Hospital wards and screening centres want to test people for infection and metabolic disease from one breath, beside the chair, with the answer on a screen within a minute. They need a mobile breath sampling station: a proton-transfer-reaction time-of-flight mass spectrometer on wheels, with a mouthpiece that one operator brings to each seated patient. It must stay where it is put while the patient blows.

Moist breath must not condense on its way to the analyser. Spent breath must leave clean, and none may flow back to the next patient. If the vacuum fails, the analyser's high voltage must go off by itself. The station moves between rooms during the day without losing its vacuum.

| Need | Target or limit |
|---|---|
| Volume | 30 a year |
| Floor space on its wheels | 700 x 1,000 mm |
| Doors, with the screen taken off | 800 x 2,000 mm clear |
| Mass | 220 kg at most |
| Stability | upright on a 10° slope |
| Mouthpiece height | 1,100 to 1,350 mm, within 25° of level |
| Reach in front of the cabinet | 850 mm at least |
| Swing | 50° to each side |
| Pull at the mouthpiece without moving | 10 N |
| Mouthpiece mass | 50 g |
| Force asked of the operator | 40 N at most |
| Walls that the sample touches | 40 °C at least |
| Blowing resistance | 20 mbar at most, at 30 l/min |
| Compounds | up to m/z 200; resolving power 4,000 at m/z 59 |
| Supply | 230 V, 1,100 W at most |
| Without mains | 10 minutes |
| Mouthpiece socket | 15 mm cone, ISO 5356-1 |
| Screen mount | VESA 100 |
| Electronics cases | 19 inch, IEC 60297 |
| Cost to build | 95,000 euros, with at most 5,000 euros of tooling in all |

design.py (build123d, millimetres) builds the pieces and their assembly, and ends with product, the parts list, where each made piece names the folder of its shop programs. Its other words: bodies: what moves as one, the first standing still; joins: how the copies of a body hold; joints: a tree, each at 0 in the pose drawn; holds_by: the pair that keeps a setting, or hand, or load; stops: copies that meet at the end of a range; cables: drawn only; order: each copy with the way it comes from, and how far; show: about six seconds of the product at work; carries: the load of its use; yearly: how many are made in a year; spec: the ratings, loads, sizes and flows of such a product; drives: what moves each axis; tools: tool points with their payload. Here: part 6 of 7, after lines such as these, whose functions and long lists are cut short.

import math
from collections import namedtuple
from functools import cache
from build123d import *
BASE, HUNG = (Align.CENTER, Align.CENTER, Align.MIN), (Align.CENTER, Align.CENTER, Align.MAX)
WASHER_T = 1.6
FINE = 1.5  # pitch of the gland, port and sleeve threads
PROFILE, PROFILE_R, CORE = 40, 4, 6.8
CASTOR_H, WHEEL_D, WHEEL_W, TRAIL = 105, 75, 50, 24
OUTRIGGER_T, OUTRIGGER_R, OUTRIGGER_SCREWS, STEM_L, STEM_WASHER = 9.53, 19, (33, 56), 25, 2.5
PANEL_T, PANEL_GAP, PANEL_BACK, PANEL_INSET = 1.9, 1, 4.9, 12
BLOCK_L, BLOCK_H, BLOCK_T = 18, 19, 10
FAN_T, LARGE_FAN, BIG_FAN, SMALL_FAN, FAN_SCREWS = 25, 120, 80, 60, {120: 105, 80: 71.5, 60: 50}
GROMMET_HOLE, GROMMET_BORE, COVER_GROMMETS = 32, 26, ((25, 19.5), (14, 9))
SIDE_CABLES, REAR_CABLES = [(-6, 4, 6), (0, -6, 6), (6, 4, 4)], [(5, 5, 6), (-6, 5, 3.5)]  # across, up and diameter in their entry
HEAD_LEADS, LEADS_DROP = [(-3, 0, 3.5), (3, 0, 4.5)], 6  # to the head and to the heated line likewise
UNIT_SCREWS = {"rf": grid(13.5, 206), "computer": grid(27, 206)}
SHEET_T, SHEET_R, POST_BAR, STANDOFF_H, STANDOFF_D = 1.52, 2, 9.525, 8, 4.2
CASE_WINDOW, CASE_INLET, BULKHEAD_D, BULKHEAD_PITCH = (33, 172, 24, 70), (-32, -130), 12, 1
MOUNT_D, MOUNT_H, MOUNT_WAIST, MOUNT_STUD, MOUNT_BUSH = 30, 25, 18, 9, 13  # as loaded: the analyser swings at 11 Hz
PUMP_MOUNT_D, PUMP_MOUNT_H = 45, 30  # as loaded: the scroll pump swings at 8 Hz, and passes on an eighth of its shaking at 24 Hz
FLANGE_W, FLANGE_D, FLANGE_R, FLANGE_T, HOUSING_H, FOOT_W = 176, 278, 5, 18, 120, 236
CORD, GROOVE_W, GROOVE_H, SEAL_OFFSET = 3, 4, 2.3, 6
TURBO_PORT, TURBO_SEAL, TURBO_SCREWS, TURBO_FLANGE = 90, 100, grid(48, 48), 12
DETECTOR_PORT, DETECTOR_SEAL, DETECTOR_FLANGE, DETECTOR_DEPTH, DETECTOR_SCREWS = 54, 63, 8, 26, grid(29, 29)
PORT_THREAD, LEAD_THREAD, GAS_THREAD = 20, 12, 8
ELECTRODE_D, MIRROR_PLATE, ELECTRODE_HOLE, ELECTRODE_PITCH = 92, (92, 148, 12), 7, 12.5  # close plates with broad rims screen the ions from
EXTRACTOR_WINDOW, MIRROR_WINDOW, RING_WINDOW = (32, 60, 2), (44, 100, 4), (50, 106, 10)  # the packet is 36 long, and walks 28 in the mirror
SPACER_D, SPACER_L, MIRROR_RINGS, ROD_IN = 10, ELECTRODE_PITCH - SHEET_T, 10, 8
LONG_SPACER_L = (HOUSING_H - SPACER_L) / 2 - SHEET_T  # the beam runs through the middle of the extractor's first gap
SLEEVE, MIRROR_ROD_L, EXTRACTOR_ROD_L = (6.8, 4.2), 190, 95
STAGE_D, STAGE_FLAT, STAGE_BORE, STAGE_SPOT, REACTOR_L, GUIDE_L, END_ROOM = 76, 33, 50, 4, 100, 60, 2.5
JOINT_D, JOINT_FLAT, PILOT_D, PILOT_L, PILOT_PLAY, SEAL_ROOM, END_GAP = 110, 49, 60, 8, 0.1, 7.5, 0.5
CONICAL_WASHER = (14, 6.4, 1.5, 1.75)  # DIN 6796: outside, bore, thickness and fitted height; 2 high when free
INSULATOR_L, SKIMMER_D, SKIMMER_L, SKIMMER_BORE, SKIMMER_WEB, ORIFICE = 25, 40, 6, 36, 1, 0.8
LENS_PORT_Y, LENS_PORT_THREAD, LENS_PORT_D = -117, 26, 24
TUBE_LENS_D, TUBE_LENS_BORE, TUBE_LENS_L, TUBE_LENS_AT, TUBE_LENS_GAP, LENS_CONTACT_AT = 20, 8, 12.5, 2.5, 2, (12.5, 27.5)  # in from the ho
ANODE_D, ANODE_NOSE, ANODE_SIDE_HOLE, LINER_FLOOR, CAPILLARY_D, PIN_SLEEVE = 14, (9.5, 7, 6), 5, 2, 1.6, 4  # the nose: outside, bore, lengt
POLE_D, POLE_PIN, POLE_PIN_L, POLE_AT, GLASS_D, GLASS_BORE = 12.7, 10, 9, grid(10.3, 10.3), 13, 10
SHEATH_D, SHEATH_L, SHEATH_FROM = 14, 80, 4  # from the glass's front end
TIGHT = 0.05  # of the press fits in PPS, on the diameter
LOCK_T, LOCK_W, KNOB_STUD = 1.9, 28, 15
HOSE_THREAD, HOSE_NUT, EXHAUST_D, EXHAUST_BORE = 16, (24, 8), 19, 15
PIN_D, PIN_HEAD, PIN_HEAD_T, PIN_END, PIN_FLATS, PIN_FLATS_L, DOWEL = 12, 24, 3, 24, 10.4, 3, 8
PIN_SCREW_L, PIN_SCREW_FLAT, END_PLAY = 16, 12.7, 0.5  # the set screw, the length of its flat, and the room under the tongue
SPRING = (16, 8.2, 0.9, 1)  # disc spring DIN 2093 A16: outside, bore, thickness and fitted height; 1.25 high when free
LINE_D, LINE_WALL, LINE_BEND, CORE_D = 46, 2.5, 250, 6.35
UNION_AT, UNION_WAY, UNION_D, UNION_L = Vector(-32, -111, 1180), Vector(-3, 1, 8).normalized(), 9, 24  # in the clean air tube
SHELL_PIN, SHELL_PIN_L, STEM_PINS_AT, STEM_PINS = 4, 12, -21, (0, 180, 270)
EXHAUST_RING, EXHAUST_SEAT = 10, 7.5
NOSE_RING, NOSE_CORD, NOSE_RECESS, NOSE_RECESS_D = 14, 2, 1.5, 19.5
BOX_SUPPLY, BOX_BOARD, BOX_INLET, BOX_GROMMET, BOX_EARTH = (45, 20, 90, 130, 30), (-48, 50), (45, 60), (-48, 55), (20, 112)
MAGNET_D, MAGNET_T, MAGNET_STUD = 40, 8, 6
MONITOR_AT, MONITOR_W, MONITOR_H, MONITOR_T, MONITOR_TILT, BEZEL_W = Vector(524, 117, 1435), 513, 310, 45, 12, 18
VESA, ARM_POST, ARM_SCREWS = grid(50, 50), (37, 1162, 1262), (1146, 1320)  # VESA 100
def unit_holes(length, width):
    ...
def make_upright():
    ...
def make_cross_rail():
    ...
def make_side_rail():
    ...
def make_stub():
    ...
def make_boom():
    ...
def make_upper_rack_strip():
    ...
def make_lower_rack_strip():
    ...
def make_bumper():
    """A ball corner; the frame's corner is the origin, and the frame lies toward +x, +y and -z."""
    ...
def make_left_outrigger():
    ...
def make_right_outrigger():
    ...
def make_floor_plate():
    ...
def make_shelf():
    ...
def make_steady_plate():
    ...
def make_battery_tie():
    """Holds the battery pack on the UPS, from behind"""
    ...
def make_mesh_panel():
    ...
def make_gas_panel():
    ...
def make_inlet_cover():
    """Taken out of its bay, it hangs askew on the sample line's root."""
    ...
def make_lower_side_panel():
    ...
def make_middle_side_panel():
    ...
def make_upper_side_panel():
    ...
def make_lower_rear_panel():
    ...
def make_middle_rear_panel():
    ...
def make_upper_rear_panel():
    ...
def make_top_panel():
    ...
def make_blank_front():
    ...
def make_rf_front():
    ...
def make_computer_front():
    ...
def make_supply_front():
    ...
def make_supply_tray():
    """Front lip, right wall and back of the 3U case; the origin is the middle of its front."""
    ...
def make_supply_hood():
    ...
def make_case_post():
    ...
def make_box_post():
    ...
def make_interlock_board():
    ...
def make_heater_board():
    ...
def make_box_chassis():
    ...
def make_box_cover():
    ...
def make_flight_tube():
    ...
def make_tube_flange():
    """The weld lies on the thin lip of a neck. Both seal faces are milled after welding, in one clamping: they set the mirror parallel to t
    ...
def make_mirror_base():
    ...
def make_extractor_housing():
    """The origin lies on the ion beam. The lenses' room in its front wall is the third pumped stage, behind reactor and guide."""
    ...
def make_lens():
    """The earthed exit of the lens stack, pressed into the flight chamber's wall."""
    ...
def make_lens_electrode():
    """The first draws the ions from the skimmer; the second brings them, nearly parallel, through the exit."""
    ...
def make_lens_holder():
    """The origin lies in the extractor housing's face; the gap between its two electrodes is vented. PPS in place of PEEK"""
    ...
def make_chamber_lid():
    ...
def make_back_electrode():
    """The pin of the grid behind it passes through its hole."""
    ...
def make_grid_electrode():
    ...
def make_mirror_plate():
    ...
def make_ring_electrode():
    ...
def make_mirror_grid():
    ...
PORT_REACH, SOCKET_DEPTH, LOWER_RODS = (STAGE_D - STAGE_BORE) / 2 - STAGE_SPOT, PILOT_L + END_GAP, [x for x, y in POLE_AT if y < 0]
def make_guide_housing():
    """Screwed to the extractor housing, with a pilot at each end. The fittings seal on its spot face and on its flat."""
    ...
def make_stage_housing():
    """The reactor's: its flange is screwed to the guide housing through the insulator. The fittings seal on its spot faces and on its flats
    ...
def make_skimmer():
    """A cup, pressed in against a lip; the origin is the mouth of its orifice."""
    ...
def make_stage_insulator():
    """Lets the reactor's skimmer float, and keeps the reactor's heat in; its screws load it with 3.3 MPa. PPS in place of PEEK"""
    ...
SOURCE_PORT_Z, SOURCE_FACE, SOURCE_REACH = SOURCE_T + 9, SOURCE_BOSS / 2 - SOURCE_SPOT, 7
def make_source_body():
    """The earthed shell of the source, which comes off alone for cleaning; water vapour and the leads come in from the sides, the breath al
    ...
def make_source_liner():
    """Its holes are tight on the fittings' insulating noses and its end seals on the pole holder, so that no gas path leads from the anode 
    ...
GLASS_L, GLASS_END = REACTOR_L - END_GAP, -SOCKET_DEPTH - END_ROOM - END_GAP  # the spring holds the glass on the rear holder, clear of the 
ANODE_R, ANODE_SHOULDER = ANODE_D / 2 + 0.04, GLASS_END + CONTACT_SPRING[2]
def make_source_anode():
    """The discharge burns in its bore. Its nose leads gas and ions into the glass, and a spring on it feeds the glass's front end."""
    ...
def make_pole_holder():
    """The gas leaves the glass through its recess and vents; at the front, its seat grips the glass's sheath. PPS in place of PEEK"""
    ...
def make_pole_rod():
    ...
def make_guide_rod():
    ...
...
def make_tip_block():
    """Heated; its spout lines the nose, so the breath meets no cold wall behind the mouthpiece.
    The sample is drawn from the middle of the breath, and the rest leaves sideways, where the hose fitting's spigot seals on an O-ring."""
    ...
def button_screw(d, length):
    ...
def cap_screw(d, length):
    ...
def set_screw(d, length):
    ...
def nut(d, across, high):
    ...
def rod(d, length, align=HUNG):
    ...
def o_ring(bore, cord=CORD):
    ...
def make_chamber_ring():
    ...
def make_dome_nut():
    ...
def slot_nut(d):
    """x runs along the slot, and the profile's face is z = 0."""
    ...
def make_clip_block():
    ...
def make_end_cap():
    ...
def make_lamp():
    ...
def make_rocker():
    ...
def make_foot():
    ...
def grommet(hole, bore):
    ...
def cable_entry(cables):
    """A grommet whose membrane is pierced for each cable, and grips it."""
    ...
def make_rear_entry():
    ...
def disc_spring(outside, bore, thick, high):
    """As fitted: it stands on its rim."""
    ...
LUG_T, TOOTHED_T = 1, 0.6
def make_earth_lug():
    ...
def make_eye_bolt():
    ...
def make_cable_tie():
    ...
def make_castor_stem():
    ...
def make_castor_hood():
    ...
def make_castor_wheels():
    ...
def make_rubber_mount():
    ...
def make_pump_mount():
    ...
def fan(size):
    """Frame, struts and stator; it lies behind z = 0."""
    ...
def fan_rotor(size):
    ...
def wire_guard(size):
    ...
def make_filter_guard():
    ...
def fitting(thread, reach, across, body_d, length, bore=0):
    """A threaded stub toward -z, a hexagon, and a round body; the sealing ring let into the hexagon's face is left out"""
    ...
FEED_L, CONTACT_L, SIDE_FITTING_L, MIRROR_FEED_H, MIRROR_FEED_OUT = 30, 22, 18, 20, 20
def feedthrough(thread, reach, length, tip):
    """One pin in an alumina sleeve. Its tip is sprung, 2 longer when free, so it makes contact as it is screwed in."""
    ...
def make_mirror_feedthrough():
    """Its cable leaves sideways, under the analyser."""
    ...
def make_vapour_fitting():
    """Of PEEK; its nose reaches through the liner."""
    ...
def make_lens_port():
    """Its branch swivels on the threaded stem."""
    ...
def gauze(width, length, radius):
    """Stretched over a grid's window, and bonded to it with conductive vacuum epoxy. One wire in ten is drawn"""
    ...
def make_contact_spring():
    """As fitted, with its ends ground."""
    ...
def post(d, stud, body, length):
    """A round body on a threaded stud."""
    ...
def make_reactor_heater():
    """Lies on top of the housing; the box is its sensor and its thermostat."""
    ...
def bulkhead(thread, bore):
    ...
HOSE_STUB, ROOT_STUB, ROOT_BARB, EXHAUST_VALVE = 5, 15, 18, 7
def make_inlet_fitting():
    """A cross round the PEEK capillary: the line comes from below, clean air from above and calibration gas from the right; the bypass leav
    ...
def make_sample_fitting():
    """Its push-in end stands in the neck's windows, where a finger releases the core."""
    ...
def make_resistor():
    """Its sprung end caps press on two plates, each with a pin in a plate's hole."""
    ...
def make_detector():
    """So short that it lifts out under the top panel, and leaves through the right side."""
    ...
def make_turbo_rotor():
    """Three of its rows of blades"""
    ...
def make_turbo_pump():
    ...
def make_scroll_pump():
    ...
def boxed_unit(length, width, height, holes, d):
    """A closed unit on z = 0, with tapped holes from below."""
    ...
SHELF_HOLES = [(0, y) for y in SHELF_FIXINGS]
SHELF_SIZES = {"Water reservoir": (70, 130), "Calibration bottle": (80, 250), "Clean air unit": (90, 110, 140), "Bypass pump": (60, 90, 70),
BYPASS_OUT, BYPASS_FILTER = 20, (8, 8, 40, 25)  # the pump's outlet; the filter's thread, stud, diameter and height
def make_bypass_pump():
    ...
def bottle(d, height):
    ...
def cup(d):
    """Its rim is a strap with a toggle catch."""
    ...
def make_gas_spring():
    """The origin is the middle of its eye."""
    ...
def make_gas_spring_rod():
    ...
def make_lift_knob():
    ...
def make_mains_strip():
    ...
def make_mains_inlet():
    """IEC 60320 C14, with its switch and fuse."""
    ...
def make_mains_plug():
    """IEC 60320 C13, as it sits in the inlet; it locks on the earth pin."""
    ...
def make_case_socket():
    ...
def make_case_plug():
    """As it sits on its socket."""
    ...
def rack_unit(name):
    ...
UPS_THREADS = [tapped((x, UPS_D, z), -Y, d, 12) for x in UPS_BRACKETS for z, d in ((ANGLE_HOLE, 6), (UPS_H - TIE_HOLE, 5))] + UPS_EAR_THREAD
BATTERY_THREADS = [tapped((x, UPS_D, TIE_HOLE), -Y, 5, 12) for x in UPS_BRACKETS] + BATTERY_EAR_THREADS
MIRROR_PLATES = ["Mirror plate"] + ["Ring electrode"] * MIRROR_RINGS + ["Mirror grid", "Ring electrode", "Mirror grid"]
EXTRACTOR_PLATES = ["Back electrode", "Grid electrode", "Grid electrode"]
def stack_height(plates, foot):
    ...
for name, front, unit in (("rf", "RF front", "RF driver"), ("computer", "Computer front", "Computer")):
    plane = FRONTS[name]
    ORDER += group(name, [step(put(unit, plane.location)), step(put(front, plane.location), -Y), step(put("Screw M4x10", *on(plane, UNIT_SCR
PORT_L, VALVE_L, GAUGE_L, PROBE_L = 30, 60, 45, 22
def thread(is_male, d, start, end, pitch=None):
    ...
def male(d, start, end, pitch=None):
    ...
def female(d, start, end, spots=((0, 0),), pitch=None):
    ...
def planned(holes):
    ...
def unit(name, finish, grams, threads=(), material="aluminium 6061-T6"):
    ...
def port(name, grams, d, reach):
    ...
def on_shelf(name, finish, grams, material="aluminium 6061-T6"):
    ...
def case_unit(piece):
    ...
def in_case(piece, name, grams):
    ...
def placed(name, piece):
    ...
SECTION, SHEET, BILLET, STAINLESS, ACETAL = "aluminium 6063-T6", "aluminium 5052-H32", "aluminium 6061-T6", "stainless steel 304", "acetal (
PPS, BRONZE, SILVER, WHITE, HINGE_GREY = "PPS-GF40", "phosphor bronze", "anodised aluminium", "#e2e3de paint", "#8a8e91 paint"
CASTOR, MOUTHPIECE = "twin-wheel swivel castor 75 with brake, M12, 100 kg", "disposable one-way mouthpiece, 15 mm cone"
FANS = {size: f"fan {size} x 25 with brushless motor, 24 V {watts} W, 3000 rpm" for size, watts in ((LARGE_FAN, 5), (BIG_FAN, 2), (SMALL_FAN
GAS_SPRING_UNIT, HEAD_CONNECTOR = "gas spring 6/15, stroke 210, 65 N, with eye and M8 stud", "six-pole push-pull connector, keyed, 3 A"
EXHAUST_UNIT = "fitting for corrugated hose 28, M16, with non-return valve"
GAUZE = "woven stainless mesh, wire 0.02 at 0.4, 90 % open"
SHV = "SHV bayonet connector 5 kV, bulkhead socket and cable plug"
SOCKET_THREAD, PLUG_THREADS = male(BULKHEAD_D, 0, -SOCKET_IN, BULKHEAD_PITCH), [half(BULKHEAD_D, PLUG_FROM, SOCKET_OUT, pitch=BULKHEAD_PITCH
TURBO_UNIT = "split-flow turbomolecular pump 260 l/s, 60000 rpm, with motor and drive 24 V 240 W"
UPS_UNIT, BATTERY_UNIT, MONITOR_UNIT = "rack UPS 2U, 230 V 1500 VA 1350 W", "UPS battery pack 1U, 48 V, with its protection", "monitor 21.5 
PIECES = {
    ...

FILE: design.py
    "Panel screw": {"bought": "ISO7380 M5x10", "finish": "zinc steel"},
    "Fan screw": {"bought": "ISO7380 M4x40", "finish": "zinc steel"},
    "Shoe screw": {"bought": "ISO7380 M4x20"},
    "Front stud": {"bought": "STUD M4x10"},
    "Screw M4x10": {"bought": "ISO7380 M4x10", "finish": "zinc steel"},
    "Screw M4x8": {"bought": "ISO7380 M4x8", "finish": "zinc steel"},
    "Screw M3x8": {"bought": "ISO7380 M3x8", "finish": "zinc steel"},
    "Board screw": {"bought": "ISO7380 M3x6"},
    "Chamber screw": {"bought": "ISO4762 M8x30"},
    "Turbo screw": {"bought": "ISO4762 M8x25"},
    "Detector screw": {"bought": "ISO4762 M5x16"},
    "Saddle screw": {"bought": "ISO4762 M5x16"},
    "Stop screw": {"bought": "ISO4026 M8x10"},
    "Pin screw": {"bought": "ISO4026 M6x16"},
    "Collar screw": {"bought": "ISO4026 M3x8"},
    "Guide screw": {"bought": "ISO4762 M6x60"},
    "Reactor screw": {"bought": "ISO4762 M6x55"},
    "Source screw": {"bought": "ISO4762 M4x16"},
    "Mirror rod": {"bought": "ROD M4x190"},
    "Extractor rod": {"bought": "ROD M4x95"},
    "Stop dowel": {"bought": "ISO2338 8x40"},
    "Shell pin": {"bought": "ISO2338 4x12"},
    "Nut M4": {"bought": "ISO4032 M4"},
    "Nut M5": {"bought": "ISO4032 M5"},
    "Nut M6": {"bought": "ISO4032 M6"},
    "Thin nut M8": {"bought": "ISO4035 M8"},
    "Thin nut M12": {"bought": "ISO4035 M12"},
    "Hose nut": {"bought": "ISO4035 M16x1.5"},
    "Socket nut": {"bought": "ISO4035 M12x1"},
    "Dome nut": {"bought": "DIN1587 M12"},
    "Washer M12": {"bought": "ISO7089 M12"},
    "Washer M6": {"bought": "ISO7089 M6"},
    "Washer M4": {"bought": "ISO7089 M4"},
    "Bumper washer": {"bought": "ISO7089 M6", "finish": "blackened steel"},
    "Toothed washer": unit("toothed lock washer DIN 6798 A 5.3", "zinc steel", 0.3, material="spring steel"),
    "Wide washer": unit("large washer ISO 7093, 6.4 x 18 x 1.6", "zinc steel", 3, material="mild steel S235"),
    "Lock washer": unit("large brass washer ISO 7093, 6.4 x 18 x 1.6", "brass", 3, material="brass C260"),
    "Disc spring": unit("disc spring DIN 2093 A16, 16 x 8.2 x 0.9, free height 1.25, 1000 N as fitted", "blackened steel", 1, material="spring steel"),
    "Conical washer": unit("conical spring washer DIN 6796, 6.4 x 14 x 1.5, free height 2, 4200 N as fitted", "blackened steel", 1.4, material="spring steel"),
    "Contact spring": unit("compression spring 11.6 x 0.6, free length 9, 1.7 N as fitted", "stainless steel", 0.3, material="stainless spring steel 301"),
    "Standoff": {"bought": "STANDOFF M3x8"},
    "Stage ring": {"bought": "ORING 60x3", "material": "rubber FKM"},
    "Source ring": {"bought": "ORING 50x3", "material": "rubber FKM"},
    "Liner ring": {"bought": "ORING 14x2", "material": "rubber FKM"},
    "Nose ring": {"bought": "ORING 14x2", "material": "rubber FKM"},
    "Exhaust ring": {"bought": "ORING 10x2", "material": "rubber FKM"},
    "Detector ring": {"bought": "ORING 60x3", "material": "rubber FKM"},
    "Turbo ring": {"bought": "ORING 97x3", "material": "rubber FKM"},
    "Chamber ring": unit("FKM sealing cord ring, 198 by 3", "black rubber", 8, material="rubber FKM"),
    "Lamp": {"bought": "LED 5", "finish": "#b8e840 plastic"},
    "Switch": {"bought": "SWITCH rocker"},
    "Foot": {"bought": "FOOT 28x8", "finish": "#9a9da0 rubber"},
    "Slot nut": unit("T-slot nut, slot 8, M8", "zinc steel", 12, female(8, -1.5, -10.5), "steel C45"),
    "Earthing nut": unit("earthing T-slot nut with teeth that cut the anodising, slot 8, M8", "zinc steel", 12, female(8, -1.5, -10.5), "steel C45"),
    "Stop nut": unit("T-slot nut, slot 8, M8, as a stop", "blackened steel", 12, female(8, -1.5, -10.5), "steel C45"),
    "Small slot nut": unit("T-slot nut, slot 8, M6", "zinc steel", 14, female(6, -1.5, -10.5), "steel C45"),
    "Clip block": unit("earthing panel clip with teeth that cut the anodising, slot 8, M5", "zinc", 20, [thread(False, 5, (PANEL_INSET, PANEL_BACK, 0), (PANEL_INSET, PANEL_BACK + BLOCK_T, 0))], "zinc"),
    "End cap": unit("profile end cap 40 x 40", "black plastic", 7, material="PA6-GF30"),
    "Small grommet": unit("rubber grommet 9 / 14", "black rubber", 1, material="rubber EPDM"),
    "Exhaust grommet": unit("rubber grommet 19.5 / 25", "black rubber", 2, material="rubber EPDM"),
    "Blind grommet": unit("blind grommet 32", "black rubber", 4, material="rubber EPDM"),
    "Side entry": unit("strain relief grommet 32, for three cables", "black rubber", 4, material="rubber EPDM"),
    "Rear entry": unit("strain relief grommet 32, for four cables", "black rubber", 4, material="rubber EPDM"),
    "Box entry": unit("strain relief grommet 32, for two thin cables", "black rubber", 4, material="rubber EPDM"),
    "Cable tie": unit("cable tie 4.8 x 200", "#b8b6b0 plastic", 1, material="PA6"),
    "Earth lug": unit("ring terminal M5", "tin", 2, material="copper"),
    "Eye bolt": unit("lifting eye bolt DIN 580 M8, 140 kg", "zinc steel", 60, male(8, 0, -13), "steel C45"),
    "Gas spring": unit(GAS_SPRING_UNIT, "black paint", 150, material="steel C45"),
    "Gas spring rod": unit(GAS_SPRING_UNIT, "chrome", 60, male(8, 0, -13), "steel C45"),
    "Lift knob": unit("star knob 32 with stud M6 x 15", "black plastic", 18, male(6, 0, -KNOB_STUD), "PA6-GF30"),
    "Castor stem": unit(CASTOR, "zinc steel", 160, male(12, CASTOR_H, CASTOR_H + STEM_L), "steel C45"),
    "Castor hood": unit(CASTOR, "white plastic", 170, material="PA6-GF30"),
    "Castor wheels": unit(CASTOR, "#e4e2dc plastic", 160, material="PA6"),
    "Rubber mount": unit("waisted anti-vibration mount 30 x 25, M8 stud and bush, 45 N/mm, 250 N", "black rubber", 38, male(8, 0, -MOUNT_STUD) + female(8, MOUNT_H, MOUNT_H - MOUNT_BUSH), "rubber NR"),
    "Pump mount": unit("captive bell anti-vibration mount 45 x 30, M8 stud and bush, 10 N/mm, 60 N", "black rubber", 55, male(8, 0, -MOUNT_STUD) + female(8, PUMP_MOUNT_H, PUMP_MOUNT_H - MOUNT_BUSH), "rubber NR"),
    "Fan 120": unit(FANS[LARGE_FAN], "black plastic", 110, material="PBT-GF30"),
    "Fan rotor 120": unit(FANS[LARGE_FAN], "black plastic", 50, material="PBT-GF30"),
    "Fan 80": unit(FANS[BIG_FAN], "black plastic", 60, material="PBT-GF30"),
    "Fan rotor 80": unit(FANS[BIG_FAN], "black plastic", 25, material="PBT-GF30"),
    "Fan 60": unit(FANS[SMALL_FAN], "black plastic", 40, material="PBT-GF30"),
    "Fan rotor 60": unit(FANS[SMALL_FAN], "black plastic", 15, material="PBT-GF30"),
    "Large wire guard": unit("wire finger guard 120", "chrome", 35, material="mild steel S235"),
    "Wire guard": unit("wire finger guard 80", "chrome", 18, material="mild steel S235"),
    "Filter guard": unit("filter guard 60", "black plastic", 12, material="ABS"),
    "Mains inlet": unit("mains inlet IEC C14 with switch and fuse, 250 V 10 A", "black plastic", 40, material="PA6 V0"),
    "Mains plug": unit("locking mains plug IEC C13, moulded on its cord, 250 V 10 A", "black plastic", 30, material="PVC"),
    "SHV socket": unit(SHV, "nickel", 14, SOCKET_THREAD, "brass C360"),
    "SHV plug": unit(SHV, "nickel", 20, material="brass C360"),
    "Power socket": unit("panel socket M12, L-coded, 63 V 16 A", "nickel", 14, SOCKET_THREAD + PLUG_THREADS[0], "brass C360"),
    "Power plug": unit("cable plug M12, L-coded, 63 V 16 A, with cord grip", "black plastic", 6, PLUG_THREADS[1], "PA6-GF30"),
    "Signal socket": unit("panel socket M12, A-coded, 30 V 2 A", "nickel", 14, SOCKET_THREAD + PLUG_THREADS[0], "brass C360"),
    "Signal plug": unit("screened cable plug M12, A-coded, 30 V 2 A, with cord grip", "black plastic", 6, PLUG_THREADS[1], "PA6-GF30"),
    "Mains strip": unit("mains distribution box with breaker, 230 V 10 A", "grey plastic", 450, material="ABS V0"),
    "Scroll pump": unit("dry scroll vacuum pump 7 m3/h, 230 V 300 W", "#9aa0a6 paint", 16500),
    "Turbo pump": unit(TURBO_UNIT, "#b22a22 paint", 8150),
    "Turbo rotor": unit(TURBO_UNIT, "aluminium", 250),
    "Detector": unit("microchannel plate detector 40 mm, low build, on its flange", "stainless steel", 600, material=STAINLESS),
    "Extractor mesh": unit(GAUZE + ", cut to 40 x 68", "stainless steel", 0.1, material=STAINLESS),

    "Mirror mesh": unit(GAUZE + ", cut to 52 x 108", "stainless steel", 0.2, material=STAINLESS),
    "Spacer": unit("alumina spacer ring 10 x 7 x 11, ground to a pitch of 12.5 +-0.01 with the lot of sheet", "white plastic", 2, material="ceramic"),
    "Long spacer": unit("alumina spacer ring 10 x 7 x 53", "white plastic", 8, material="ceramic"),
    "Mirror sleeve": unit("alumina tube 6.8 x 4.2 x 174.5", "white plastic", 15, material="ceramic"),
    "Extractor sleeve": unit("alumina tube 6.8 x 4.2 x 79", "white plastic", 7, material="ceramic"),
    "End resistor": unit("high voltage resistor 12 megohm 0.1 % 1.5 kV, for vacuum, with sprung end caps", "#3c6ea0 plastic", 1, material="ceramic"),
    "Divider resistor": unit("high voltage resistor 13 megohm 0.1 % 1.5 kV, for vacuum, with sprung end caps", "#3c6ea0 plastic", 1, material="ceramic"),
    "Grid resistor": unit("high voltage resistor 107 megohm 0.1 % 1.5 kV, for vacuum, with sprung end caps", "#3c6ea0 plastic", 1, material="ceramic"),
    "Reactor tube": unit("resistive glass tube 13 x 10 x 99.5, with metallised ends", "#40362e plastic", 18, material="glass"),
    "Glass sheath": unit("FEP heat-shrink tube 13 x 0.5 x 80, 10 kV", "white plastic", 4, material="PTFE"),
    "Reactor heater": unit("silicone heating mat 24 V 50 W, with Pt100 and thermostat", "#b8502c rubber", 35, material="silicone"),
    "Vacuum gauge": port("full-range vacuum gauge with set point, 24 V 2 W", 220, PORT_THREAD, 16),
    "Reactor gauge": port("capacitance vacuum gauge 10 mbar, 24 V 1 W", 180, PORT_THREAD, PORT_REACH),
    "High voltage feedthrough": port("coaxial vacuum feedthrough 5 kV, sprung pin 71", 60, LEAD_THREAD, 16),
    "Grid feedthrough": port("coaxial vacuum feedthrough 5 kV, sprung pin 83", 65, LEAD_THREAD, 16),
    "Mirror feedthrough": port("angled coaxial vacuum feedthrough 5 kV, sprung pin 29", 55, LEAD_THREAD, 16),
    "RF feedthrough": port("coaxial vacuum feedthrough 1 kV, sprung pin 16", 15, GAS_THREAD, 8),
    "Guide feedthrough": port("coaxial vacuum feedthrough 1 kV, sprung pin 32", 16, GAS_THREAD, 8),
    "Drift feedthrough": port("coaxial vacuum feedthrough 1 kV, sprung pin 42", 17, GAS_THREAD, 8),
    "Skimmer feedthrough": port("coaxial vacuum feedthrough 1 kV, sprung pin 29", 16, GAS_THREAD, 8),
    "Lens feedthrough": port("coaxial vacuum feedthrough 1 kV, sprung pin 78", 19, GAS_THREAD, 8),
    "Anode feedthrough": port("coaxial vacuum feedthrough 1 kV, sprung pin 11", 14, GAS_THREAD, SOURCE_REACH),
    "Discharge electrode": port("insulated electrode feedthrough, 1 kV", 14, GAS_THREAD, SOURCE_REACH),
    "Lens port": port("swivelling angle adapter KF25", 150, LENS_PORT_THREAD, PORT_REACH),
    "Pump port": port("vacuum hose adapter KF16", 70, PORT_THREAD, PORT_REACH),
    "Pressure valve": port("proportional vacuum valve, bore 12, 24 V 3 W", 240, PORT_THREAD, PORT_REACH),
    "Vapour fitting": unit("PEEK compression fitting for 3.18 PFA tube, with nose 4 and FKM face seal", "#a89878 plastic", 3, male(GAS_THREAD, 0, -SOURCE_REACH), PPS),
    "Inlet fitting": port("inlet cross for 6.35 tube, with PEEK capillary 0.18 x 32", 60, LEAD_THREAD, 9),
    "Sample fitting": port("reducing push-in fitting for 6.35 tube, with sampling tube 3.18", 16, GAS_THREAD, 10),
    "Tube union": unit("push-in union for 6.35 tube", "white plastic", 3, material="PP"),
    "Bulkhead": unit("reducing bulkhead union, 6.35 tube outside and 3.18 inside", "stainless steel", 45, male(12, 0, -20), STAINLESS),
    "Small bulkhead": unit("bulkhead union for 3.18 tube", "stainless steel", 20, male(8, 0, -20), STAINLESS),
    "Gas valve": unit("solenoid valve 3/2, 24 V 2 W", "black plastic", 70, female(3, 0, 10)),
    "Water reservoir": unit("reagent water reservoir 300 ml", "stainless steel", 700, material=STAINLESS),
    "Calibration bottle": unit("calibration gas cylinder 0.9 l, with regulator", "aluminium", 1600),
    "Bottle holder": on_shelf("bottle clip 70: a cup with strap and toggle catch", "black plastic", 80, "PA6-GF30"),
    "Cylinder holder": on_shelf("gas cylinder clip 80: a cup with strap and toggle catch", "black plastic", 100, "PA6-GF30"),
    "Clean air unit": on_shelf("catalytic zero-air unit, 24 V 40 W", "aluminium", 1900),
    "Bypass pump": unit("diaphragm pump 5 l/min, 24 V 8 W", "black plastic", 420, female(5, 0, 10, SHELF_HOLES) + female(8, 70, 60, [(0, BYPASS_OUT)])),
    "Bypass filter": unit("HEPA filter capsule 10 l/min, M8", "white plastic", 20, male(8, 0, -BYPASS_FILTER[1]), "PP"),
    "Exhaust filter": unit("HEPA filter capsule 100 l/min with condensate bowl 150 ml, for 15 bore hose", "white plastic", 130, material="PP"),
    "Flow controller": on_shelf("mass flow controller, 24 V 3 W", "#d8d2c0 paint", 520),
    "Terminal strip": on_shelf("terminal module with sixteen fused ways, gauge inputs and valve and heater outputs, 24 V 10 A", "grey plastic", 180, "PA6 V0"),
    "RF driver": unit("two-channel RF driver with bias outputs, 1U case, 24 V 50 W", "aluminium", 3600, female(4, 0, -10, UNIT_SCREWS["rf"])),
    "Computer": unit("computer with digitiser card, 2U case, 230 V 200 W", "aluminium", 7800, female(4, 0, -10, UNIT_SCREWS["computer"])),
    "Power supply": in_case("Power supply", "power supply 230 V to 24 V 600 W, with three fused outputs", 1400),
    "High voltage supply": in_case("High voltage supply", "multi-channel high voltage supply 3 kV, 24 V 20 W", 1600),
    "Pulser": in_case("Pulser", "extraction pulser, two outputs to 3 kV, to 25 kHz, 24 V 30 W", 650),
    "Heater supply": unit("medical power supply 230 V to 24 V 100 W", "aluminium", 350, female(4, 0, 10, unit_holes(*BOX_SUPPLY[2:4]))),
    "Temperature controller": unit("two-zone temperature controller 1/32 DIN, Pt100, 24 V 3 W", "black plastic", 100, material="PC V0"),
    "Cartridge heater": unit("cartridge heater 3.15 x 22, 24 V 10 W", "stainless steel", 1.5, material=STAINLESS),
    "Temperature sensor": unit("Pt100 probe 3.15 x 22", "stainless steel", 1.5, material=STAINLESS),
    "Thermal cut-out": unit("thermal fuse 72 C 5 A", "stainless steel", 1, material=STAINLESS),
    "Line cut-out": unit("thermal fuse 77 C 5 A, in a lagged clip for 6.35 tube", "white plastic", 6, material="silicone"),
    "Head socket": unit(HEAD_CONNECTOR, "chrome", 4, material="brass C360"),
    "Head plug": unit(HEAD_CONNECTOR, "chrome", 4, material="brass C360"),
    "Hose fitting": unit(EXHAUST_UNIT, "black plastic", 10, male(HOSE_THREAD, 0, -HOSE_STUB, FINE), "PA6"),
    "Exhaust disc": unit(EXHAUST_UNIT, "#d8e8f0 plastic", 0.2, material="silicone"),
    "Root fitting": unit("45 degree swivel elbow fitting for corrugated hose 28, M16, with barb 15 and a bridge for the hose's wire", "black plastic", 20, male(HOSE_THREAD, 0, -ROOT_STUB, FINE), "PA6"),
    "Mouthpiece adapter": unit(MOUTHPIECE, "white plastic", 3, material="PP"),
    "Mouthpiece": unit(MOUTHPIECE, "white plastic", 3, material="PP"),
    "Valve disc": unit(MOUTHPIECE, "#d8e8f0 plastic", 0.2, material="silicone"),
    "UPS": unit(UPS_UNIT, "#2a2a2c paint", 12500, planned(UPS_THREADS), "steel DC01"),
    "UPS bezel": unit(UPS_UNIT, "#c4c6c4 paint", 90, material="ABS"),
    "UPS display": unit(UPS_UNIT, "#102848 plastic", 40, material="PC"),
    "Battery": unit(BATTERY_UNIT, "#2a2a2c paint", 12000, planned(BATTERY_THREADS), "steel DC01"),
    "Battery bezel": unit(BATTERY_UNIT, "#b8babc paint", 50, material="ABS"),
    "Battery lamps": unit(BATTERY_UNIT, "#d0ffe0 plastic", 2, material="PC"),
    "Camera": unit("USB camera on a gooseneck, 5 V 2 W", "#1e1e1c plastic", 570, female(5, MAGNET_T, MAGNET_T + MAGNET_STUD + 2), "ABS"),
    "Pot magnet": unit("neodymium pot magnet 40 with stud M5, 500 N", "nickel", 75, male(5, 0, -MAGNET_STUD), "mild steel S235"),
    "Monitor": unit(MONITOR_UNIT, "black plastic", 2300, female(4, -MONITOR_T, 10 - MONITOR_T, VESA), "ABS"),
    "Screen": unit(MONITOR_UNIT, "#201c18 paint", 1000, material="acrylic"),
    "Monitor arm": unit("monitor arm VESA 100, for slot 8, 8 kg", "#a8a4a0 paint", 2400),
}

if __name__ == "__main__":
    assembly = Compound(children=[
        *placed("Upright", make_upright()),  # Upright
        *placed("Cross rail", make_cross_rail()),  # Cross rail
        *placed("Side rail", make_side_rail()),  # Side rail
        *placed("Upper rack strip", make_upper_rack_strip()),  # Upper rack strip
        *placed("Lower rack strip", make_lower_rack_strip()),  # Lower rack strip
        *placed("Bumper", make_bumper()),  # Bumper
        *placed("Left outrigger", make_left_outrigger()),  # Left outrigger
        *placed("Right outrigger", make_right_outrigger()),  # Right outrigger
        *placed("Floor plate", make_floor_plate()),  # Floor plate
        *placed("Shelf", make_shelf()),  # Shelf
        *placed("Steady plate", make_steady_plate()),  # Steady plate
        *placed("Battery tie", make_battery_tie()),  # Battery tie
        *placed("Mesh panel", make_mesh_panel()),  # Mesh panel
        *placed("Gas panel", make_gas_panel()),  # Gas panel
        *placed("Inlet cover", make_inlet_cover()),  # Inlet cover
        *placed("Lower side panel", make_lower_side_panel()),  # Lower side panel
        *placed("Middle side panel", make_middle_side_panel()),  # Middle side panel
        *placed("Upper side panel", make_upper_side_panel()),  # Upper side panel
        *placed("Lower rear panel", make_lower_rear_panel()),  # Lower rear panel
        *placed("Middle rear panel", make_middle_rear_panel()),  # Middle rear panel
        *placed("Upper rear panel", make_upper_rear_panel()),  # Upper rear panel
        *placed("Top panel", make_top_panel()),  # Top panel
        *placed("Blank front", make_blank_front()),  # Blank front
        *placed("RF front", make_rf_front()),  # RF front
        *placed("Supply front", make_supply_front()),  # Supply front
        *placed("Computer front", make_computer_front()),  # Computer front
        *placed("Supply tray", make_supply_tray()),  # Supply tray
        *placed("Supply hood", make_supply_hood()),  # Supply hood
        *placed("Case post", make_case_post()),  # Case post
        *placed("Interlock board", make_interlock_board()),  # Interlock board
        *placed("Box chassis", make_box_chassis()),  # Box chassis
        *placed("Box cover", make_box_cover()),  # Box cover
        *placed("Box post", make_box_post()),  # Box post
        *placed("Heater board", make_heater_board()),  # Heater board
        *placed("Flight tube", make_flight_tube()),  # Flight tube
        *placed("Tube flange", make_tube_flange()),  # Tube flange
        *placed("Mirror base", make_mirror_base()),  # Mirror base
        *placed("Extractor housing", make_extractor_housing()),  # Extractor housing
        *placed("Lens", make_lens()),  # Lens
        *placed("Lens electrode", make_lens_electrode()),  # Lens electrode
        *placed("Lens holder", make_lens_holder()),  # Lens holder
        *placed("Chamber lid", make_chamber_lid()),  # Chamber lid
        *placed("Ring electrode", make_ring_electrode()),  # Ring electrode
        *placed("Back electrode", make_back_electrode()),  # Back electrode
        *placed("Grid electrode", make_grid_electrode()),  # Grid electrode
        *placed("Mirror plate", make_mirror_plate()),  # Mirror plate
        *placed("Mirror grid", make_mirror_grid()),  # Mirror grid
        *placed("Stage housing", make_stage_housing()),  # Stage housing
        *placed("Guide housing", make_guide_housing()),  # Guide housing
        *placed("Stage insulator", make_stage_insulator()),  # Stage insulator
        *placed("Skimmer", make_skimmer()),  # Skimmer
        *placed("Source body", make_source_body()),  # Source body
        *placed("Source liner", make_source_liner()),  # Source liner
        *placed("Source anode", make_source_anode()),  # Source anode
        *placed("Pole holder", make_pole_holder()),  # Pole holder
        *placed("Pole rod", make_pole_rod()),  # Pole rod
        *placed("Guide rod", make_guide_rod()),  # Guide rod
        *placed("Stub", make_stub()),  # Stub
        *placed("Angle bracket", make_angle_bracket()),  # Angle bracket
        *placed("Lift slider", make_lift_slider()),  # Lift slider
        *placed("Slider shoe", make_slider_shoe()),  # Slider shoe
        *placed("Lift arm", make_lift_arm()),  # Lift arm
        *placed("Lock plate", make_lock_plate()),  # Lock plate
        *placed("Root bush", make_root_bush()),  # Root bush
        *placed("Root saddle", make_root_saddle()),  # Root saddle
        *placed("Swivel bracket", make_swivel_bracket()),  # Swivel bracket
        *placed("Swivel pin", make_swivel_pin()),  # Swivel pin
        *placed("Swivel bush", make_swivel_bush()),  # Swivel bush
        *placed("Swivel friction washer", make_swivel_friction_washer()),  # Swivel friction washer
        *placed("Pressure disc", make_pressure_disc()),  # Pressure disc
        *placed("Boom clevis", make_boom_clevis()),  # Boom clevis
        *placed("Boom", make_boom()),  # Boom
        *placed("Line strap", make_line_strap()),  # Line strap
        *placed("Rear shell", make_rear_shell()),  # Rear shell
        *placed("Middle shell", make_middle_shell()),  # Middle shell
        *placed("Yoke", make_yoke()),  # Yoke
        *placed("Pitch ball", make_pitch_ball()),  # Pitch ball
        *placed("Wrist ball", make_wrist_ball()),  # Wrist ball
        *placed("Friction pad", make_friction_pad()),  # Friction pad
        *placed("Wrist pad", make_wrist_pad()),  # Wrist pad
        *placed("Elbow", make_elbow()),  # Elbow
        *placed("Neck", make_neck()),  # Neck
        *placed("Green ring", make_green_ring()),  # Green ring
        *placed("Collar", make_collar()),  # Collar
        *placed("Head body", make_head_body()),  # Head body
        *placed("Nose", make_nose()),  # Nose
        *placed("Tip block", make_tip_block()),  # Tip block
        *placed("Rail screw", button_screw(8, 25)),  # Rail screw
        *placed("Screw M8x20", button_screw(8, 20)),  # Screw M8x20
        *placed("Screw M8x16", button_screw(8, 16)),  # Screw M8x16
        *placed("Clevis screw", button_screw(8, 30)),  # Clevis screw
        *placed("Drag screw", button_screw(8, 16)),  # Drag screw
        *placed("Wrist screw", button_screw(8, 10)),  # Wrist screw
        *placed("Pitch screw", button_screw(8, 22)),  # Pitch screw
        *placed("Eye screw", button_screw(6, 30)),  # Eye screw
        *placed("Screw M6x16", button_screw(6, 16)),  # Screw M6x16
        *placed("Screw M6x12", button_screw(6, 12)),  # Screw M6x12
        *placed("Bumper screw", button_screw(6, 16)),  # Bumper screw
        *placed("Screw M5x12", button_screw(5, 12)),  # Screw M5x12
        *placed("Panel screw", button_screw(5, 10)),  # Panel screw
        *placed("Fan screw", button_screw(4, 40)),  # Fan screw
        *placed("Shoe screw", button_screw(4, 20)),  # Shoe screw
        *placed("Front stud", rod(4, 10, BASE)),  # Front stud
        *placed("Screw M4x10", button_screw(4, 10)),  # Screw M4x10
        *placed("Screw M4x8", button_screw(4, 8)),  # Screw M4x8
        *placed("Screw M3x8", button_screw(3, 8)),  # Screw M3x8
        *placed("Board screw", button_screw(3, 6)),  # Board screw
        *placed("Chamber screw", cap_screw(8, 30)),  # Chamber screw
        *placed("Turbo screw", cap_screw(8, 25)),  # Turbo screw
        *placed("Detector screw", cap_screw(5, 16)),  # Detector screw
        *placed("Saddle screw", cap_screw(5, 16)),  # Saddle screw
        *placed("Stop screw", set_screw(8, 10)),  # Stop screw
        *placed("Pin screw", set_screw(6, PIN_SCREW_L)),  # Pin screw
        *placed("Collar screw", set_screw(3, 8)),  # Collar screw
        *placed("Guide screw", cap_screw(6, 60)),  # Guide screw
        *placed("Reactor screw", cap_screw(6, 55)),  # Reactor screw
        *placed("Source screw", cap_screw(4, 16)),  # Source screw
        *placed("Mirror rod", rod(4, MIRROR_ROD_L)),  # Mirror rod
        *placed("Extractor rod", rod(4, EXTRACTOR_ROD_L)),  # Extractor rod
        *placed("Stop dowel", rod(DOWEL, PROFILE, BASE)),  # Stop dowel
        *placed("Shell pin", rod(SHELL_PIN, SHELL_PIN_L, BASE)),  # Shell pin
        *placed("Nut M4", nut(4, 7, 3.2)),  # Nut M4
        *placed("Nut M5", nut(5, 8, 4.7)),  # Nut M5
        *placed("Nut M6", nut(6, 10, 5.2)),  # Nut M6
        *placed("Thin nut M8", nut(8, 13, 4)),  # Thin nut M8
        *placed("Thin nut M12", nut(12, 18, 6)),  # Thin nut M12
        *placed("Hose nut", nut(HOSE_THREAD, *HOSE_NUT)),  # Hose nut
        *placed("Socket nut", nut(BULKHEAD_D, 18, 6)),  # Socket nut
        *placed("Dome nut", make_dome_nut()),  # Dome nut
        *placed("Washer M12", washer(24, 13, STEM_WASHER)),  # Washer M12
        *placed("Washer M6", washer(12, 6.4, WASHER_T)),  # Washer M6
        *placed("Washer M4", washer(9, 4.3, 0.8)),  # Washer M4
        *placed("Wide washer", washer(18, 6.4, WASHER_T)),  # Wide washer
        *placed("Lock washer", washer(18, 6.4, WASHER_T)),  # Lock washer
        *placed("Bumper washer", washer(12, 6.4, WASHER_T)),  # Bumper washer
        *placed("Toothed washer", washer(10, 5.3, TOOTHED_T)),  # Toothed washer
        *placed("Disc spring", disc_spring(*SPRING)),  # Disc spring
        *placed("Conical washer", disc_spring(*CONICAL_WASHER)),  # Conical washer
        *placed("Contact spring", make_contact_spring()),  # Contact spring
        *placed("Standoff", washer(STANDOFF_D, 3, STANDOFF_H)),  # Standoff
        *placed("Stage ring", o_ring(PILOT_D)),  # Stage ring
        *placed("Source ring", o_ring(STAGE_BORE)),  # Source ring
        *placed("Liner ring", o_ring(ANODE_D, NOSE_CORD)),  # Liner ring
        *placed("Nose ring", o_ring(NOSE_RING, NOSE_CORD)),  # Nose ring
        *placed("Exhaust ring", o_ring(EXHAUST_RING, NOSE_CORD)),  # Exhaust ring
        *placed("Detector ring", o_ring(DETECTOR_SEAL - CORD)),  # Detector ring
        *placed("Turbo ring", o_ring(TURBO_SEAL - CORD)),  # Turbo ring
        *placed("Chamber ring", make_chamber_ring()),  # Chamber ring
        *placed("Lamp", make_lamp()),  # Lamp
        *placed("Switch", make_rocker()),  # Switch
        *placed("Foot", make_foot()),  # Foot
        *placed("Slot nut", slot_nut(8)),  # Slot nut
        *placed("Earthing nut", slot_nut(8)),  # Earthing nut
        *placed("Stop nut", slot_nut(8)),  # Stop nut
        *placed("Small slot nut", slot_nut(6)),  # Small slot nut
        *placed("Clip block", make_clip_block()),  # Clip block
        *placed("End cap", make_end_cap()),  # End cap
        *placed("Small grommet", grommet(*COVER_GROMMETS[1])),  # Small grommet
        *placed("Exhaust grommet", grommet(*COVER_GROMMETS[0])),  # Exhaust grommet
        *placed("Blind grommet", cable_entry([])),  # Blind grommet
        *placed("Side entry", cable_entry(SIDE_CABLES)),  # Side entry
        *placed("Rear entry", make_rear_entry()),  # Rear entry
        *placed("Box entry", cable_entry([(-x, y, d) for x, y, d in HEAD_LEADS])),  # Box entry
        *placed("Cable tie", make_cable_tie()),  # Cable tie
        *placed("Earth lug", make_earth_lug()),  # Earth lug
        *placed("Eye bolt", make_eye_bolt()),  # Eye bolt
        *placed("Gas spring", make_gas_spring()),  # Gas spring
        *placed("Gas spring rod", make_gas_spring_rod()),  # Gas spring rod
        *placed("Lift knob", make_lift_knob()),  # Lift knob
        *placed("Castor stem", make_castor_stem()),  # Castor stem
        *placed("Castor hood", make_castor_hood()),  # Castor hood
        *placed("Castor wheels", make_castor_wheels()),  # Castor wheels
        *placed("Rubber mount", make_rubber_mount()),  # Rubber mount
        *placed("Pump mount", make_pump_mount()),  # Pump mount
        *placed("Fan 120", fan(LARGE_FAN)),  # Fan 120
        *placed("Fan rotor 120", fan_rotor(LARGE_FAN)),  # Fan rotor 120
        *placed("Fan 80", fan(BIG_FAN)),  # Fan 80
        *placed("Fan rotor 80", fan_rotor(BIG_FAN)),  # Fan rotor 80
        *placed("Fan 60", fan(SMALL_FAN)),  # Fan 60
        *placed("Fan rotor 60", fan_rotor(SMALL_FAN)),  # Fan rotor 60
        *placed("Large wire guard", wire_guard(LARGE_FAN)),  # Large wire guard
        *placed("Wire guard", wire_guard(BIG_FAN)),  # Wire guard
        *placed("Filter guard", make_filter_guard()),  # Filter guard
        *placed("Mains inlet", make_mains_inlet()),  # Mains inlet
        *placed("Mains plug", make_mains_plug()),  # Mains plug
        *placed("SHV socket", make_case_socket()),  # SHV socket
        *placed("SHV plug", make_case_plug()),  # SHV plug
        *placed("Power socket", make_case_socket()),  # Power socket
        *placed("Power plug", make_case_plug()),  # Power plug
        *placed("Signal socket", make_case_socket()),  # Signal socket
        *placed("Signal plug", make_case_plug()),  # Signal plug
        *placed("Mains strip", make_mains_strip()),  # Mains strip
        *placed("Scroll pump", make_scroll_pump()),  # Scroll pump
        *placed("Turbo pump", make_turbo_pump()),  # Turbo pump
        *placed("Turbo rotor", make_turbo_rotor()),  # Turbo rotor
        *placed("Detector", make_detector()),  # Detector
        *placed("Extractor mesh", gauze(*EXTRACTOR_WINDOW)),  # Extractor mesh
        *placed("Mirror mesh", gauze(*MIRROR_WINDOW)),  # Mirror mesh
        *placed("Spacer", washer(SPACER_D, ELECTRODE_HOLE, SPACER_L)),  # Spacer
        *placed("Long spacer", washer(SPACER_D, ELECTRODE_HOLE, LONG_SPACER_L)),  # Long spacer
        *placed("Mirror sleeve", washer(*SLEEVE, stack_height(MIRROR_PLATES, "Spacer") - 0.5)),  # Mirror sleeve
        *placed("Extractor sleeve", washer(*SLEEVE, stack_height(EXTRACTOR_PLATES, "Long spacer") - 0.5)),  # Extractor sleeve
        *placed("End resistor", make_resistor()),  # End resistor
        *placed("Divider resistor", make_resistor()),  # Divider resistor
        *placed("Grid resistor", make_resistor()),  # Grid resistor
        *placed("Reactor tube", washer(GLASS_D, GLASS_BORE, GLASS_L)),  # Reactor tube
        *placed("Glass sheath", washer(SHEATH_D, GLASS_D, SHEATH_L)),  # Glass sheath
        *placed("Reactor heater", make_reactor_heater()),  # Reactor heater
        *placed("Vacuum gauge", fitting(PORT_THREAD, 16, 27, 32, GAUGE_L)),  # Vacuum gauge
        *placed("Reactor gauge", fitting(PORT_THREAD, PORT_REACH, 27, 32, VALVE_L)),  # Reactor gauge
        *placed("High voltage feedthrough", feedthrough(LEAD_THREAD, 16, FEED_L, FLANGE_T + LONG_SPACER_L)),  # High voltage feedthrough
        *placed("Grid feedthrough", feedthrough(LEAD_THREAD, 16, FEED_L, FLANGE_T + LONG_SPACER_L + ELECTRODE_PITCH)),  # Grid feedthrough
        *placed("Mirror feedthrough", make_mirror_feedthrough()),  # Mirror feedthrough
        *placed("RF feedthrough", feedthrough(GAS_THREAD, 8, CONTACT_L, STAGE_FLAT + POLE_AT[0][1] - POLE_D / 2)),  # RF feedthrough
        *placed("Guide feedthrough", feedthrough(GAS_THREAD, 8, CONTACT_L, JOINT_FLAT + POLE_AT[0][1] - POLE_D / 2)),  # Guide feedthrough
        *placed("Drift feedthrough", feedthrough(GAS_THREAD, 8, CONTACT_L, JOINT_FLAT - GLASS_D / 2)),  # Drift feedthrough
        *placed("Skimmer feedthrough", feedthrough(GAS_THREAD, 8, CONTACT_L, JOINT_FLAT - (SKIMMER_D + TIGHT) / 2)),  # Skimmer feedthrough
        *placed("Lens feedthrough", feedthrough(GAS_THREAD, 8, CONTACT_L, (FLANGE_W - TUBE_LENS_D - TIGHT) / 2)),  # Lens feedthrough
        *placed("Anode feedthrough", feedthrough(GAS_THREAD, SOURCE_REACH, CONTACT_L, SOURCE_FACE - ANODE_R)),  # Anode feedthrough
        *placed("Discharge electrode", feedthrough(GAS_THREAD, SOURCE_REACH, CONTACT_L, 14)),  # Discharge electrode
        *placed("Lens port", make_lens_port()),  # Lens port
        *placed("Pump port", fitting(PORT_THREAD, PORT_REACH, 27, 24, PORT_L, 15)),  # Pump port
        *placed("Pressure valve", fitting(PORT_THREAD, PORT_REACH, 27, 26, VALVE_L, 12)),  # Pressure valve
        *placed("Vapour fitting", make_vapour_fitting()),  # Vapour fitting
        *placed("Inlet fitting", make_inlet_fitting()),  # Inlet fitting
        *placed("Sample fitting", make_sample_fitting()),  # Sample fitting
        *placed("Tube union", washer(UNION_D, CORE_D, UNION_L)),  # Tube union
        *placed("Bulkhead", bulkhead(12, 4.8)),  # Bulkhead
        *placed("Small bulkhead", bulkhead(8, 2.3)),  # Small bulkhead
        *placed("Gas valve", boxed_unit(22, 30, 36, [(0, 0)], 3)),  # Gas valve
        *placed("Water reservoir", bottle(*SHELF_SIZES["Water reservoir"])),  # Water reservoir
        *placed("Calibration bottle", bottle(*SHELF_SIZES["Calibration bottle"])),  # Calibration bottle
        *placed("Bottle holder", cup(SHELF_SIZES["Water reservoir"][0])),  # Bottle holder
        *placed("Cylinder holder", cup(SHELF_SIZES["Calibration bottle"][0])),  # Cylinder holder
        *placed("Clean air unit", boxed_unit(*SHELF_SIZES["Clean air unit"], SHELF_HOLES, 5)),  # Clean air unit
        *placed("Bypass pump", make_bypass_pump()),  # Bypass pump
        *placed("Bypass filter", post(*BYPASS_FILTER)),  # Bypass filter
        *placed("Exhaust filter", bottle(*SHELF_SIZES["Exhaust filter"])),  # Exhaust filter
        *placed("Flow controller", boxed_unit(*SHELF_SIZES["Flow controller"], SHELF_HOLES, 5)),  # Flow controller
        *placed("Terminal strip", boxed_unit(*SHELF_SIZES["Terminal strip"], SHELF_HOLES, 5)),  # Terminal strip
        *placed("RF driver", rack_unit("rf")),  # RF driver
        *placed("Computer", rack_unit("computer")),  # Computer
        *placed("Power supply", case_unit("Power supply")),  # Power supply
        *placed("High voltage supply", case_unit("High voltage supply")),  # High voltage supply
        *placed("Pulser", case_unit("Pulser")),  # Pulser
        *placed("Heater supply", boxed_unit(*BOX_SUPPLY[2:], unit_holes(*BOX_SUPPLY[2:4]), 4)),  # Heater supply
